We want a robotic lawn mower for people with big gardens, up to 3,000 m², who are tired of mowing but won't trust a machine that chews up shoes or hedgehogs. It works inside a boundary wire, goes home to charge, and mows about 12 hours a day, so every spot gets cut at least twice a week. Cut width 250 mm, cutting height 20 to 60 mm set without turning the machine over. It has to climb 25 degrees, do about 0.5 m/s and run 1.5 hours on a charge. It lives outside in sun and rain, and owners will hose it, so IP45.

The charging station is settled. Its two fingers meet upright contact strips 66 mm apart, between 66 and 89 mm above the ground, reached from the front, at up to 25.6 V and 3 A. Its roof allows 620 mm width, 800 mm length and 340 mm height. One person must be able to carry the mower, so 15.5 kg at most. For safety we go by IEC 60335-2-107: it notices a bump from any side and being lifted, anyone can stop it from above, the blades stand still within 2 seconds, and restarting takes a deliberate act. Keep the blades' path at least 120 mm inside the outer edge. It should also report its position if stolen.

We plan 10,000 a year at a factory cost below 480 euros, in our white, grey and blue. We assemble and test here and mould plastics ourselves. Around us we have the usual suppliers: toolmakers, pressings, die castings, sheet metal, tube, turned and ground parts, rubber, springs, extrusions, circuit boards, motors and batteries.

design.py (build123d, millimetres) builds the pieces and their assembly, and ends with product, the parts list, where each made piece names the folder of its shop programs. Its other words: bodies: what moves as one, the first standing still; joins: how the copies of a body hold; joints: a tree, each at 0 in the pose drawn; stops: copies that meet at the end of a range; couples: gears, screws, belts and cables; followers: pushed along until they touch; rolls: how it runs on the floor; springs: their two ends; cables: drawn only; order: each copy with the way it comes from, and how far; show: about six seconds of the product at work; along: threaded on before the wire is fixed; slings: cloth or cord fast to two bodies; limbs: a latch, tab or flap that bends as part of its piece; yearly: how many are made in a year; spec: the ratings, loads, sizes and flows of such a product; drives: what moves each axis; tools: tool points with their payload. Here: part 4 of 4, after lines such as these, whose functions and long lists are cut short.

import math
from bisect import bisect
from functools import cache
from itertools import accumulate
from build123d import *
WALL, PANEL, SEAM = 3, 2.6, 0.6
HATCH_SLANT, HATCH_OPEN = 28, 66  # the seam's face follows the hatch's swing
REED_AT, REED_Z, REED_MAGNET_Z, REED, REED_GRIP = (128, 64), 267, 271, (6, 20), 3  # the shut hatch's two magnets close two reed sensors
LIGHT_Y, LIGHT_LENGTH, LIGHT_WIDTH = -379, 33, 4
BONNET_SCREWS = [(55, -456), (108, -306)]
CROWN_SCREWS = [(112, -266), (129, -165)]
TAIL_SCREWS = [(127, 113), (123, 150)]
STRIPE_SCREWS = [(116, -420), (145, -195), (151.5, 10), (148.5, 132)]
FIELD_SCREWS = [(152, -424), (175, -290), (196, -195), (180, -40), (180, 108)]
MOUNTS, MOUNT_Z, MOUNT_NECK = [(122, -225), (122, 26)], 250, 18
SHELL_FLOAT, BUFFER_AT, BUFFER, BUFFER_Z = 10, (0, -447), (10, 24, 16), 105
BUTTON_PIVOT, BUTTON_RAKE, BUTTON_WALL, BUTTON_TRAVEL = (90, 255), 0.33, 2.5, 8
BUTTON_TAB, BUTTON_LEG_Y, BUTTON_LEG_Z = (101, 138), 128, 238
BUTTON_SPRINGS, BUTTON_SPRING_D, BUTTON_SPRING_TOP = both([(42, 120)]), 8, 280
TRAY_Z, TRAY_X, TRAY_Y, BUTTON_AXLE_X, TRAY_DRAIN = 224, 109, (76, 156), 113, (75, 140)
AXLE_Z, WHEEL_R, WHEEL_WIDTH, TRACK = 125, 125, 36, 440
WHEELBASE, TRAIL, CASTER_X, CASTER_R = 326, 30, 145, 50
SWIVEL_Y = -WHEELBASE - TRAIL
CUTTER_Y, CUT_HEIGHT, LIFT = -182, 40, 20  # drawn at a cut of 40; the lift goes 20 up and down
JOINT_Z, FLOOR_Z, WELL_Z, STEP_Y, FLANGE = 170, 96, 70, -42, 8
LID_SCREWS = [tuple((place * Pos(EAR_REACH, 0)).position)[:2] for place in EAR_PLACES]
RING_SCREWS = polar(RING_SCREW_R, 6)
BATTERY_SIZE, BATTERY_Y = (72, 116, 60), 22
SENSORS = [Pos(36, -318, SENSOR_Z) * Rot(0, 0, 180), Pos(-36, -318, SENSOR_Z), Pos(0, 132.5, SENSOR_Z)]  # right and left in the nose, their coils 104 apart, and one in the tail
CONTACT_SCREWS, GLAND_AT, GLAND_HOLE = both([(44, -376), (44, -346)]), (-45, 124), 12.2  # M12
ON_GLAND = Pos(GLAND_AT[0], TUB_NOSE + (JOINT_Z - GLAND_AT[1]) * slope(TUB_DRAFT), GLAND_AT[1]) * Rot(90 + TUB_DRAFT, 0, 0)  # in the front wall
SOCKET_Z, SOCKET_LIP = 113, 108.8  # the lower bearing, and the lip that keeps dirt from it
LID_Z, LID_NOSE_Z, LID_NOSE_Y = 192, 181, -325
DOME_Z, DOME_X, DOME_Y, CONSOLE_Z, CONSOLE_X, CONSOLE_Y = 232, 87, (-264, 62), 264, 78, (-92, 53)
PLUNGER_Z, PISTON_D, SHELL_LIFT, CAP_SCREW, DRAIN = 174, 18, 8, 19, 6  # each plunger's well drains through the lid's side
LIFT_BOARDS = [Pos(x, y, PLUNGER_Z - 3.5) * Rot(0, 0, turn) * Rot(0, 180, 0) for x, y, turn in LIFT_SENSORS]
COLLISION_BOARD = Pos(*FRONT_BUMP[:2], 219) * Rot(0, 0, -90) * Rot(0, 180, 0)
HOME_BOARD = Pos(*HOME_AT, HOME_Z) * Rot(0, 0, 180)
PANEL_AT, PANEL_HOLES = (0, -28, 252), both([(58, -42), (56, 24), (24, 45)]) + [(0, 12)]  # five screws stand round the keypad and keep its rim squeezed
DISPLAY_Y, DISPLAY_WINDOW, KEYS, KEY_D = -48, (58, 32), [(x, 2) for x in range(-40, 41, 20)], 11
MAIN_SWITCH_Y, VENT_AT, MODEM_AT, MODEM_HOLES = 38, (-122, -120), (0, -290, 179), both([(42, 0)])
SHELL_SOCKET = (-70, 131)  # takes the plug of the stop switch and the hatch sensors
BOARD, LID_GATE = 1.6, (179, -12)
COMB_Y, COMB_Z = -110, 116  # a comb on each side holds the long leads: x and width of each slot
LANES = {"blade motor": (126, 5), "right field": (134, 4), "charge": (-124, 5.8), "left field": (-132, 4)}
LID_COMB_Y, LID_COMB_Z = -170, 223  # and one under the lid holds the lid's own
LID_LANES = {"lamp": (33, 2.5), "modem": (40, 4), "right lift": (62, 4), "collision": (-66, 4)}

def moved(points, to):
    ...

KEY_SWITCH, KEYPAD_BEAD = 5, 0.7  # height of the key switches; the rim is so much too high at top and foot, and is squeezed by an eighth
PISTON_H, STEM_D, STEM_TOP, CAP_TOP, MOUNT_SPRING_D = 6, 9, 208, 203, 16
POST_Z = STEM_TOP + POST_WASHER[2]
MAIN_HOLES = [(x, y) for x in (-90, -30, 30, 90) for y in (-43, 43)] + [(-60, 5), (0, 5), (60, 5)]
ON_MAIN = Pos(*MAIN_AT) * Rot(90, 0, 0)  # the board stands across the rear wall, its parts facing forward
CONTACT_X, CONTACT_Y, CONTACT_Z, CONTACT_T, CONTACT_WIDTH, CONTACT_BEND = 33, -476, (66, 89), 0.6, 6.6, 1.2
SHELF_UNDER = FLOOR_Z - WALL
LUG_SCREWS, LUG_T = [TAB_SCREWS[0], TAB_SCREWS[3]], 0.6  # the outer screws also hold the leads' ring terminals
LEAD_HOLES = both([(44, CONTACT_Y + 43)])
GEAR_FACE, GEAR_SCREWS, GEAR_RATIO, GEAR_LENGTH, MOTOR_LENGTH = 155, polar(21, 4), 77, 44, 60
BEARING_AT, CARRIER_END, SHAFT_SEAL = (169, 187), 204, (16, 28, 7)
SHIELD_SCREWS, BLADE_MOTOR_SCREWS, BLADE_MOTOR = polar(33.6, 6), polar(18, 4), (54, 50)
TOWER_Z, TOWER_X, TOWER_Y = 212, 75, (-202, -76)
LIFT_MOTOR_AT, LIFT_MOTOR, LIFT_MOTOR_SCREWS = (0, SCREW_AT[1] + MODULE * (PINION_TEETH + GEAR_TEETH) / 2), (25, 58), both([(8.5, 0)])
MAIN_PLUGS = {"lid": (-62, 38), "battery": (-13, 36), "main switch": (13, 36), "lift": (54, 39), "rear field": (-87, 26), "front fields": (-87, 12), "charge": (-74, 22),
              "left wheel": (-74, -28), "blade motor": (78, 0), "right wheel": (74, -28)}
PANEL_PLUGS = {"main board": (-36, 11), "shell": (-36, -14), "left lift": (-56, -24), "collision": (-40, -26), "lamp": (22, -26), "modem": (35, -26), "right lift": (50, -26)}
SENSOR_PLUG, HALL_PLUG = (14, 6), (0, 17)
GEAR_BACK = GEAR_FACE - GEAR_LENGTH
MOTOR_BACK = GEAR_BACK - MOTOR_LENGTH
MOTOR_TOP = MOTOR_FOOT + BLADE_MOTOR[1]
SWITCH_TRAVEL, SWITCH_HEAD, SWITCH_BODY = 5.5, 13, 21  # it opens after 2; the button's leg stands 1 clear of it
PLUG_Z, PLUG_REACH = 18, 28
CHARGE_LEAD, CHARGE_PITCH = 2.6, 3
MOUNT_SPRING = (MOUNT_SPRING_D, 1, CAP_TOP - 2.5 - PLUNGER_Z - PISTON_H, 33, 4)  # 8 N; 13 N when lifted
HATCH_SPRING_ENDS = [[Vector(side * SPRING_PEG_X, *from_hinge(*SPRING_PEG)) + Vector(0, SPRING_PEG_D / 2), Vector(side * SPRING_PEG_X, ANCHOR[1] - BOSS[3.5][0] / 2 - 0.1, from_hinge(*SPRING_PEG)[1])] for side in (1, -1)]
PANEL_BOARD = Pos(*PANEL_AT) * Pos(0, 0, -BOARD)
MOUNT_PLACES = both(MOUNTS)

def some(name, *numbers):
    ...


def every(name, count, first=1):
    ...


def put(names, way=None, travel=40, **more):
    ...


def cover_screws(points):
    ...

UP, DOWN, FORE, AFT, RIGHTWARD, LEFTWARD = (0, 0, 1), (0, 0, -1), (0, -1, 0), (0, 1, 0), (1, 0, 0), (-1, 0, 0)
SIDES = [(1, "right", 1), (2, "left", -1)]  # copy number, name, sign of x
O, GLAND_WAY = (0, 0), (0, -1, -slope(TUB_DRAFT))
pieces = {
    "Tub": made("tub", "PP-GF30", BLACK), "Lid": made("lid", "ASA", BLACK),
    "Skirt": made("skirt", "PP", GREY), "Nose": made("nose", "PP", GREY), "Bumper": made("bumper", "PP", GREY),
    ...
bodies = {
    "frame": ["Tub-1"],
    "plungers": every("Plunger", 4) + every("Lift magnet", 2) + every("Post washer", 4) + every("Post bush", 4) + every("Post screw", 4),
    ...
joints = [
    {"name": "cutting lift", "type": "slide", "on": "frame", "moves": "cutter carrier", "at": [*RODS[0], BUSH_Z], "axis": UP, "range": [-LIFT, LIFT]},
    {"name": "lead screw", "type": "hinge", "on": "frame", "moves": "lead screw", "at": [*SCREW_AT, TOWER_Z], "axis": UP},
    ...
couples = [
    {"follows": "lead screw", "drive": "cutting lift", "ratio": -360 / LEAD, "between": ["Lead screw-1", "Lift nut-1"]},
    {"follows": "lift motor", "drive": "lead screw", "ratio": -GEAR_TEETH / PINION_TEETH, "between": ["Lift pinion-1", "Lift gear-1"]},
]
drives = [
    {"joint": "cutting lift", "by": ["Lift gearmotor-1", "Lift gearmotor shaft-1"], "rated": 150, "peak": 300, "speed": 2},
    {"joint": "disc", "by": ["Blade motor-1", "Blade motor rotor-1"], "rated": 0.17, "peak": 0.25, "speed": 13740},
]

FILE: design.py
joins = [
    ["Light guide-1", "Bonnet-1", "glue"], ["Collision magnet-1", "Crown panel-1", "glue"], ["Home magnet-1", "Motor cup-1", "glue"],
    *([f"Hatch sensor-{n}", "Skirt-1", "press"] for n in (1, 2)), ["Lift magnet-1", "Plunger-1", "glue"], ["Lift magnet-2", "Plunger-4", "glue"],
    *([f"Mount post-{n}", "Skirt-1", "snap"] for n in (1, 2, 3, 4)), *([f"Guide rod-{n}", "Tub-1", "press"] for n in (1, 2)),
    *([f"Hatch magnet-{n}", "Hatch-1", "glue"] for n in (1, 2)), ["Battery pad-1", "Battery-1", "glue"],
    ["Lift pinion-1", "Lift gearmotor shaft-1", "press"], ["Spindle seal-1", "Motor cup-1", "press"],
    *([f"Disc insert-{n}", "Disc-1", "press"] for n in (1, 2, 3)),
    # Thread-locking fluid on the screws that spin or shake
    *([f"Disc screw-{n}", "Disc hub-1", "glue"] for n in (1, 2, 3)), *([f"Blade screw-{n}", f"Disc insert-{n}", "glue"] for n in (1, 2, 3)),
    ["Hub screw-1", "Blade motor rotor-1", "glue"], ["Hub set screw-1", "Disc hub-1", "glue"], *([f"Blade motor screw-{n}", "Blade motor-1", "glue"] for n in (1, 2, 3, 4)),
    *([f"Gear screw-{n}", f"Wheel gearmotor-{(n + 3) // 4}", "glue"] for n in range(1, 9)), *([f"Lift motor screw-{n}", "Lift gearmotor-1", "glue"] for n in (1, 2)),
    ["Display-1", "Panel board-1", "solder"], ["Display window-1", "Lid-1", "glue"], ["Main switch-1", "Lid-1", "snap"], ["Status lamp-1", "Lid-1", "glue"],
]
drive_steps, caster_steps, wheel_steps = [], [], []
for n, side, sign in SIDES:
    a, b, out, inward = 2 * n - 1, 2 * n, (sign, 0, 0), (-sign, 0, 0)
    bearing = lambda where, k: [f"{where} bearing {ring} ring-{k}" for ring in ("outer", "inner")]
    bodies[f"{side} wheel"] = [f"{name}-{n}" for name in ("Rear wheel", "Tyre", "Wheel shaft", "Wheel gear output", "Circlip", "Bearing spacer", "Wheel washer", "Wheel nut")] + some("Wheel bearing inner ring", a, b)
    bodies[f"{side} rotor"] = [f"Wheel motor rotor-{n}"]
    bodies[f"{side} caster"] = ([f"{name}-{n}" for name in ("Caster fork", "Caster spindle", "Fork nut", "Spindle clip", "Caster axle", "Axle clip")]
                                + some("Swivel bearing inner ring", a, b) + some("Caster bearing inner ring", a, b) + some("Caster spacer", a, b))
    bodies[f"{side} caster wheel"] = [f"Caster wheel-{n}", *some("Caster bearing outer ring", a, b)]
    joints += [
        {"name": f"{side} wheel", "type": "hinge", "on": "frame", "moves": f"{side} wheel", "at": [sign * BEARING_AT[1], 0, AXLE_Z], "axis": RIGHTWARD},
        {"name": f"{side} rotor", "type": "hinge", "on": "frame", "moves": f"{side} rotor", "at": [sign * GEAR_BACK, 0, AXLE_Z], "axis": RIGHTWARD},
        {"name": f"{side} swivel", "type": "hinge", "on": "frame", "moves": f"{side} caster", "at": [sign * CASTER_X, SWIVEL_Y, SOCKET_Z], "axis": UP},
        {"name": f"{side} caster wheel", "type": "hinge", "on": f"{side} caster", "moves": f"{side} caster wheel", "at": [sign * CASTER_X, -WHEELBASE, CASTER_R], "axis": RIGHTWARD},
    ]
    couples.append({"follows": f"{side} rotor", "drive": f"{side} wheel", "ratio": GEAR_RATIO, "between": [f"Wheel motor rotor-{n}", f"Wheel gear output-{n}"], "unit": True})
    drives.append({"joint": f"{side} wheel", "by": [f"Wheel gearmotor-{n}", f"Wheel motor rotor-{n}"], "rated": 4.4, "peak": 8, "speed": 252})
    joins += [[f"Tyre-{n}", f"Rear wheel-{n}", "overmould"], [f"Wheel shaft seal-{n}", f"Motor carrier-{n}", "press"], [f"Circlip-{n}", f"Wheel shaft-{n}", "snap"]]
    for k in (a, b):
        joins += [[f"Wheel bearing outer ring-{k}", f"Motor carrier-{n}", "press"], [f"Wheel bearing inner ring-{k}", f"Wheel shaft-{n}", "press"],
                  [f"Swivel bearing outer ring-{k}", "Tub-1", "press"], [f"Caster bearing outer ring-{k}", f"Caster wheel-{n}", "press"]]
    drive_steps += [
        {"group": f"{side} drive", "steps": [
            put(f"Motor carrier-{n}"), put(bearing("Wheel", a), inward), put(f"Bearing spacer-{n}", out), put(bearing("Wheel", b), out), put(f"Wheel shaft seal-{n}", out), put(f"Wheel shaft-{n}", out, 60), put(f"Circlip-{n}", inward), put(f"Gear gasket-{n}", inward),
            put([f"Wheel gearmotor-{n}", f"Wheel motor rotor-{n}", f"Wheel gear output-{n}"], inward), put(every("Gear screw", 4, 4 * n - 3), out, 100), put(f"Carrier O-ring-{n}", inward, 130)]},
        put(f"@{side} drive", out, 140), put(every("Carrier screw", 4, 4 * n - 3), out, 80)]
    caster_steps += [
        put(bearing("Swivel", a), DOWN, 60), put(bearing("Swivel", b), UP),
        {"group": f"{side} caster wheel", "steps": [put(f"Caster wheel-{n}"), put(bearing("Caster", a), RIGHTWARD), put(bearing("Caster", b), LEFTWARD),
                                                    put(f"Caster spacer-{a}", RIGHTWARD), put(f"Caster spacer-{b}", LEFTWARD)]},
        {"group": f"{side} caster", "steps": [put(f"Caster fork-{n}"), put(f"Caster spindle-{n}", UP), put(f"Fork nut-{n}", DOWN, 70), put(f"@{side} caster wheel", DOWN, 70),
                                              put(f"Caster axle-{n}", LEFTWARD, 55), put(f"Axle clip-{n}", UP, 20)]},
        put(f"@{side} caster", DOWN, 130), put(f"Spindle clip-{n}", LEFTWARD, 20)]
    wheel_steps += [{"group": f"{side} wheel", "steps": [put(f"Rear wheel-{n}"), put(f"Tyre-{n}", in_place="poured")]},
                    put(f"@{side} wheel", out, 50), put(f"Wheel washer-{n}", out), put(f"Wheel nut-{n}", out)]

order = [
    put("Tub-1"), put("Gland-1", GLAND_WAY), put("Lock nut-2", [-v for v in GLAND_WAY], 30),
    {"group": "contacts", "steps": [put("Contact holder-1"), put(every("Contact", 2), DOWN), put(every("Ring terminal", 2), DOWN), put(every("Contact screw", 4), DOWN),
                                    put("Buffer-1", UP), put("Buffer washer-1", UP), put("Buffer screw-1", UP)]},
    put("@contacts", DOWN, 50), put(every("Contact holder screw", 4), DOWN, 50), put("Handle-1", DOWN), put(every("Handle screw", 4), DOWN),
    put("Hall board-3", UP, 60), put(some("Hall board screw", 7, 8), UP, 60),
    put(every("Guide rod", 2), UP, 60),
    {"group": "cutter carrier", "steps": [put("Motor cup-1"), put("Home magnet-1", DOWN), put("Motor gasket-1", UP, 120), put(["Blade motor-1", "Blade motor rotor-1"], UP, 140), put(every("Blade motor screw", 4), DOWN), put("Spindle seal-1", DOWN),
                                          put("Lift nut-1", UP), put(every("Nut screw", 2), UP), put("Lead screw-1", UP, 70)]},
    put("@cutter carrier", UP, 170),
    {"group": "lift tower", "steps": [put("Lift tower-1"), put(["Lift gearmotor-1", "Lift gearmotor shaft-1"], DOWN, 110), put(every("Lift motor screw", 2), UP), put("Lift pinion-1", UP)]},
    put("@lift tower", UP, 110), put(every("Tower screw", 4), UP, 120), put("Lift gear-1", UP), put("Gear clip-1", FORE, 20),
    put("Boot-1", DOWN, 80), put("Boot ring-1", DOWN, 80), put(every("Ring screw", len(RING_SCREWS)), DOWN, 80),
    put("Battery-1", UP, 110), put("Battery pad-1", UP, 60), put("Battery strap-1", UP, 100), put(every("Strap screw", 4), UP, 110),
    *drive_steps,
    put(every("Field sensor", 3), UP, 100), put(every("Sensor screw", 6), UP, 100),
    {"group": "main board", "steps": [put("Board holder-1"), put("Main board-1", FORE), put(every("Main board screw", len(MAIN_HOLES)), FORE)]},
    put("@main board", UP, 110), put(every("Holder screw", 2), UP, 110),
    *caster_steps,
    {"group": "panel", "steps": [put("Panel board-1"), put("Display-1", UP)]},
    {"group": "lid", "steps": [put("Lid-1"), put("Keypad-1", DOWN, 110), put("@panel", DOWN, 100), put(every("Panel screw", len(PANEL_HOLES)), DOWN, 100), put("Display window-1", UP), put("Main switch-1", UP),
                               put([*every("Hall board", 2), "Collision board-1"], DOWN, 60), put(every("Hall board screw", 6), DOWN, 70), put("Modem-1", DOWN), put(every("Modem screw", 2), DOWN),
                               put("Shell socket-1", UP), put("Panel nut-2", DOWN), put("Vent-1", UP), put("Lock nut-1", DOWN), put("Status lamp-1", DOWN)]},
    put("Frame seal-1", UP, 60), put("@lid", UP, 70), put(every("Lid screw", len(LID_SCREWS)), UP, 110),
    *wheel_steps,
    put("Disc hub-1", DOWN), put("Hub set screw-1", RIGHTWARD, 20), put("Hub washer-1", DOWN), put("Hub screw-1", DOWN), put("Shield-1", DOWN, 70), put(every("Shield screw", len(SHIELD_SCREWS)), DOWN, 70),
    {"group": "disc", "steps": [put("Disc-1"), put(every("Disc insert", 3), UP), put(every("Blade", 3), DOWN), put(every("Blade screw", 3), DOWN)]},
    put("@disc", DOWN, 60), put(every("Disc screw", 3), DOWN, 60),
    {"group": "front plunger", "steps": [put("Plunger-1"), put("Lift magnet-1", DOWN)]}, {"group": "rear plunger", "steps": [put("Plunger-4"), put("Lift magnet-2", DOWN)]},
    put("@front plunger", UP), put("@rear plunger", UP), put(some("Plunger", 2, 3), UP), put(every("Mount spring", 4), UP), put(every("Mount cap", 4), UP), put(every("Cap screw", 8), UP),
    put(every("Post washer", 4), UP), put(every("Mount post", 4), UP), put(every("Post bush", 4), UP, 70), put(every("Post screw", 4), UP, 70),
    {"group": "bonnet", "steps": [put("Bonnet-1"), put("Light guide-1", DOWN)]},
    {"group": "crown", "steps": [put("Crown panel-1"), put("Collision magnet-1", DOWN)]},
    {"group": "hatch", "steps": [put("Hatch-1"), put(every("Hatch magnet", 2), DOWN)]},
    {"group": "shell", "steps": [
        put("Skirt-1"), put(every("Hatch sensor", 2), UP, 50), put("Rear magnet-1", DOWN), put("Magnet screw-1", DOWN), put(["Stop switch-1", "Stop switch head-1"], UP, 80), put("Panel nut-1", DOWN),
        put("Nose-1", path=[[0, 0, -8], [0, -60, 0]]), put(every("Nose screw", 4), DOWN), put("Bumper-1", FORE, 240), put(every("Bumper screw", 6), DOWN, 80),
        put(some("Right field", 1) + some("Left field", 1), UP), put(cover_screws(FIELD_SCREWS), DOWN),
        put(some("Right stripe", 1) + some("Left stripe", 1), UP), put(cover_screws(STRIPE_SCREWS), DOWN),
        *(put(f"{side.title()} hatch arm-1", path=[[0, 0, 20], [0, 70, 0], [-sign * 20, 0, 0], [0, 0, 60]]) for _, side, sign in SIDES), put("@hatch", UP), put(every("Arm screw", 4), DOWN),
        put(every("Button spring", 2), UP, 70), put("Stop button-1", UP, 90), put("Tail panel-1", UP, 60), put(cover_screws(TAIL_SCREWS), DOWN),
        put("@crown", path=[[0, -0.8, 2.5], [0, 0, 70]]), put(cover_screws(CROWN_SCREWS), DOWN),
        put(every("Hatch spring", 2), DOWN), put(every("Anchor washer", 2), DOWN), put(every("Anchor screw", 2), DOWN),
        put("@bonnet", UP), put(cover_screws(BONNET_SCREWS), DOWN)]},
    put("Shell plug-1", UP), put("@shell", UP, 240),
]


def cable(d, finish, start, leaves, points, end, arrives, carried=0, carrier="cutter carrier"):
    """A lead through the points; the last few of them ride on the carrier."""
    stops = [Vector(p) for p in (start, *points, end)]
    ways = [Vector(leaves), *((b - a).normalized() + (c - b).normalized() for a, b, c in zip(stops, stops[1:], stops[2:])), Vector(arrives)]
    return {"d": d, "finish": f"{finish} rubber", "through": [[carrier if k >= len(stops) - carried else "frame", [round(v, 1) for v in p], [round(v, 2) for v in way.normalized()]]
                                                                for k, (p, way) in enumerate(zip(stops, ways))]}


def on(board, at, z=BOARD):
    return (board * Pos(*at, z)).position


def lead(plug, d, finish, points, end, arrives, carried=0, beside=O):
    """A lead from one of the main board's sockets."""
    return cable(d, finish, on(ON_MAIN, moved([MAIN_PLUGS[plug]], beside)[0]), FORE, points, end, arrives, carried)


def lid_lead(plug, d, finish, points, end, arrives):
    """A lead from one of the sockets under the panel board; the long ones run through the lid's comb."""
    x = LID_LANES.get(plug, O)[0]
    run = [(x, -86, LID_COMB_Z - 2), (x, -115, LID_COMB_Z), (x, LID_COMB_Y, LID_COMB_Z)] if x else []
    return cable(d, finish, on(PANEL_BOARD, PANEL_PLUGS[plug], 0), DOWN, [*run, *points], end, arrives)


def side_run(name, z, to, beside=0):
    """Over the wheel motor, through the comb and along the tub's side."""
    x = LANES[name][0] + beside
    return [(x, 40, z), (x, -15, z), (x, COMB_Y, COMB_Z), (x, to, COMB_Z)]


def charge_lead(side):
    """Along the left side, through the gland and over the holder, to the ring terminal on a contact's tab."""
    s, (x, y), (u, v) = side * CHARGE_PITCH / 2, LUG_SCREWS[side < 0], LEAD_HOLES[side < 0]
    way = [(-100 + s, 66, 151 + s), *side_run("charge", 150.5, -225, s), (-70 + s, -280, 128), (GLAND_AT[0] + s, -345, 130), *(on(ON_GLAND, (s, 0), z) for z in (-20, -9, 20, 28))]
    way += [(-41, -434, 117), (-35, -432, 103), (-18, -414, 100), (22, -408, 103), (38, -421, 108)] if side > 0 else [(-47, -431, 117)]
    return lead("charge", CHARGE_LEAD, "red" if side > 0 else "black", [*way, (u, v + 2, FLOOR_Z - 1)], (x, y + 11, SHELF_UNDER - CONTACT_T - 1.7), FORE, beside=(0, s))


SWITCH_END = Vector(0, BUTTON_LEG_Y, TRAY_Z - SWITCH_BODY + 4)
# Rails
#   Battery, 22.2 V (25.2 full), 10 A: pack - "battery" socket - fuse F1 10 A - main switch.
#   Charge, 3 A up to 25.6 V from the station: contacts - "charge" socket - fuse F2 5 A - switch Q3 - diodes D1, D4 - pack. Q3 is off unless the controller holds it on: main switch on, pack at 0 to 45 C, and until 25.2 V.
#   Motor rail, 22.2 V 9 A peak: from the battery rail through relay K1. 220 ohms across K1 charge the rail before it closes and keep the bridges alive, with 0.1 A at most, when it is open; the controller reads the rail and so finds a welded contact.
#   Stop loop: battery rail - stop switch - right hatch sensor - coils of K1 and K2 - the controller's transistor Q1. STOP also lets the hatch spring open, so the loop stays broken until the hatch is shut.
#   5 V 1 A: step-down converter U1, fed by the battery rail or the station, for modem and motor sensors.  3.3 V 0.3 A: regulator U2, for controller, tilt sensor, panel and sensor boards.
# Loads and inputs on the main board's sockets, of which only the two wheels' are alike; their leads are too short to cross
#   Wheel motors, 1.5 A, 2.8 A peak: bridges U4 and U5 (8 A), which short the windings to hold the mower; three Hall sensors each to the controller U3; 8 cores.
#   Blade motor, 2.2 A, 3.2 A peak: bridge U6 (8 A); three Hall sensors to U3; 8 cores, with a loop for the lift.
#     Brake: K2's rest contacts short the windings through 0.68 ohms and need no supply; the disc's 36 J fall under 0.1 J in 1.6 s.
#   Lift motor, limited to 0.15 A: bridge U7; two encoder channels and the home sensor to U3; 6 and 3 cores in one plug.
#   Right and left field sensors, in one plug, and the rear one: to U3's converters; 3 cores each.  The rear collision sensor U9 is on the main board.
#   Lid: 24 cores to the panel board. This lead and the main switch's are all that joins lid and tub; both have a loop, so that the lid lifts 100 to be plugged.
# On the panel board's sockets, plugged on the bench
#   Display on SPI, keys to a converter.  Left and right lift sensors: to U3's converters; 3 cores each.  Front collision sensor: I2C; 4 cores.  Modem: UART; 4 cores.  Lamp, 9 mA: transistor Q2; 2 cores.
#   Shell: the stop loop, and to U3 the stop switch's second contact and the left hatch sensor; 5 cores through the sealed socket, with a loop for the float.
cables = [
    lead("battery", 6, "red", [], (MAIN_PLUGS["battery"][0], BATTERY_Y + BATTERY_SIZE[1] / 2 - 3, WELL_Z + WALL + BATTERY_SIZE[2] - 2.6), DOWN),
    lead("main switch", 5, "red", [(13, 66, 168), (12, -23, 165), (8, -41, 189), (4, -21, 212), (1, 22, 215)], (0, MAIN_SWITCH_Y, CONSOLE_Z - 17), UP),
    *(lead(f"{side} wheel", 5, "black", [], (sign * (MOTOR_BACK + 12), 21, AXLE_Z), FORE) for _, side, sign in SIDES),
    lead("blade motor", 5, "black", [(110, 66, 145), *side_run("blade motor", 151, -175), (112, -226, 122), (72, -240, 162), (36, -220, 192), (14, -203, 174)], (12, -196, MOTOR_TOP - 4), DOWN, carried=3),
    lead("lift", 4, "grey", [(52, 30, 162), (26, -38, 144), (0, -74, 128)], (*LIFT_MOTOR_AT, TOWER_Z - LIFT_MOTOR[1]), UP, beside=(-2, 0)),
    lead("lift", 4, "grey", [(66, 40, 164), (96, -40, 140), (101, -120, 122), (99, -215, 114), (70, -262, 128), (22, -262, 156)], on(HOME_BOARD, HALL_PLUG), DOWN, beside=(5, 0)),
    lead("front fields", 4, "blue", [(-112, 70, 142), *side_run("left field", 152, -232), (-70, -286, 116), (-32, -304, 132)], on(SENSORS[1], SENSOR_PLUG), DOWN, beside=(0, -2)),
    lead("front fields", 4, "blue", [(-70, 66, 150), (0, 52, 152), (90, 48, 158), *side_run("right field", 160, -232)[1:], (70, -286, 118), (32, -316, 134)], on(SENSORS[0], SENSOR_PLUG), DOWN, beside=(0, 2)),
    lead("rear field", 4, "blue", [(-102, 86, 156), (-127, 104, 152), (-108, 134, 146), (-6, 138, 136)], on(SENSORS[2], SENSOR_PLUG), DOWN),
    lead("lid", 7, "grey", [(-61, 56, 165), (-58, -23, 155), (-50, -39, 178), (-40, -25, 212), (-38, -17, 229)], on(PANEL_BOARD, PANEL_PLUGS["main board"], 0), UP),
    lid_lead("right lift", 4, "grey", [(63, -199, 224), (71, -215, 197), (78, -214, 159), (97, -213, 152)], on(LIFT_BOARDS[0], HALL_PLUG), UP),
    lid_lead("left lift", 4, "grey", [(-64, -46, 215), (-76, -10, 180), (-99, 28, 152)], on(LIFT_BOARDS[1], HALL_PLUG), UP),
    lid_lead("collision", 4, "grey", [(-67, -199, 224), (-72, -215, 206), (-56, -228, 193), (-39, -234, 198)], on(COLLISION_BOARD, HALL_PLUG), UP),
    lid_lead("modem", 4, "grey", [(39, -223, 215), (34, -247, 203), (28, -256, 180)], (22, MODEM_AT[1] + 18, MODEM_AT[2] - 7), FORE),
    lid_lead("lamp", 2.5, "white", [(33, -232, 222), (26, -250, 202), (16, -258, 172), (10, -290, 160), (2, -364, 158)], (0, LIGHT_Y, LID_NOSE_Z - WALL - 5), UP),
    lid_lead("shell", 4, "yellow", [(-28, -36, 220), (-30, 30, 200), (-39, 73, 172), (-33, 116, 186), (-41, 134, 165), (-60, 135, 163)], (*SHELL_SOCKET, LID_Z - 11), UP),
    cable(4, "yellow", Vector(*SHELL_SOCKET, LID_Z) + Vector(-PLUG_REACH, 0, PLUG_Z), LEFTWARD, [(-128, 112, 206), (-100, 88, 202), (-50, 100, 204), (-28, BUTTON_LEG_Y - 2, SWITCH_END.Z)], SWITCH_END - Vector(7.5, 0), RIGHTWARD, 2, "shell"),
    *(cable(2.5, "yellow", SWITCH_END + Vector(sign * 5.3, -5.3), (sign, -1, 0), [(sign * 30, 106, 214), (sign * 100, 82, 215), (sign * 124, 68, 228)], (sign * REED_AT[0], REED_AT[1], REED_Z - REED[1]), UP, 5, "shell") for _, _, sign in SIDES),
    charge_lead(1), charge_lead(-1),
]

product = {
    "name": "Robotic lawn mower, 250 mm cut",
    "yearly": 10000,
    "pieces": pieces, "bodies": bodies, "joins": joins, "joints": joints, "couples": couples, "drives": drives, "order": order,
    "stops": [{"joint": "cutting lift", "at": -LIFT, "between": ["Motor cup-1", "Tub-1"]}, {"joint": "cutting lift", "at": LIFT, "between": ["Motor cup-1", "Lift tower-1"]},
              {"joint": "shell lift", "at": 0, "between": ["Plunger-1", "Lid-1"]}, {"joint": "shell lift", "at": SHELL_LIFT, "between": ["Plunger-1", "Mount cap-1"]},
              *({"joint": joint, "at": way * SHELL_FLOAT, "between": ["Nose-1", "Buffer-1"]} for joint in ("shell sway", "shell bump") for way in (1, -1)),
              {"joint": "hatch", "at": 0, "between": ["Hatch-1", "Skirt-1"]}, {"joint": "hatch", "at": HATCH_OPEN, "between": ["Right hatch arm-1", "Skirt-1"]},
              {"joint": "stop button", "at": 0, "between": ["Stop button-1", "Tail panel-1"]}],
    "followers": [{"joint": "stop switch", "between": ["Stop switch head-1", "Stop button-1"], "toward": -1}],
    "springs": [*({"copy": f"Mount spring-{n}", "from": ["plungers", [*p, PLUNGER_Z + PISTON_H]], "to": ["frame", [*p, PLUNGER_Z + PISTON_H + MOUNT_SPRING[2]]]} for n, p in enumerate(MOUNT_PLACES, 1)),
                *({"copy": f"Button spring-{n}", "from": ["shell", [*p, TRAY_Z]], "to": ["stop button", [*p, BUTTON_SPRING_TOP]]} for n, p in enumerate(BUTTON_SPRINGS, 1)),
                *({"copy": f"Hatch spring-{n}", "from": ["hatch", list(a)], "to": ["shell", list(b)]} for n, (a, b) in enumerate(HATCH_SPRING_ENDS, 1)),
                *({"copy": f"Mount post-{n}", "from": ["plungers", [*p, POST_Z]], "to": ["shell", [*p, MOUNT_Z]]} for n, p in enumerate(MOUNT_PLACES, 1))],
    "limbs": [{"name": f"key {n}", "of": "Keypad-1", "box": [[x - 7, -7, KEY_SWITCH], [x + 7, 7, 16]], "at": [x, KEYS[0][1] - 7, CONSOLE_Z - WALL], "axis": LEFTWARD, "range": [0, 4]}
              for n, (x, _) in enumerate(KEYS, 1)],
    "cables": cables,
    "slings": [["Boot-1", "frame", "cutter carrier"]],
    "rolls": {"along": FORE, "wheels": [["right wheel", "Tyre-1"], ["left wheel", "Tyre-2"], ["right caster wheel", "Caster wheel-1"], ["left caster wheel", "Caster wheel-2"]]},
    "tools": [{"on": "Disc-1", "at": [0, CUTTER_Y, CUT_HEIGHT], "payload_kg": 0}],
    "show": [{"move": {"cutting lift": -15, "disc": -720}, "seconds": 1}, {"move": {"roll": 600, "disc": -3600}, "seconds": 2.2, "steady": True}, {"move": {"shell bump": 8, "disc": -3960}, "seconds": 0.3},
             {"move": {"shell bump": 0, "roll": 350, "right swivel": 180, "left swivel": -180, "cutting lift": 15, "disc": -5400}, "seconds": 1.2},
             {"move": {"stop button": BUTTON_TRAVEL}, "seconds": 0.3}, {"move": {"hatch": HATCH_OPEN}, "seconds": 0.8}, {"move": {"stop button": 0}, "seconds": 0.3}],
    "spec": {"size": [550, 710, 301], "grams": 13800, "volts": 22.2, "watts": 85, "ip": 45, "run_hours": 1.5},
}
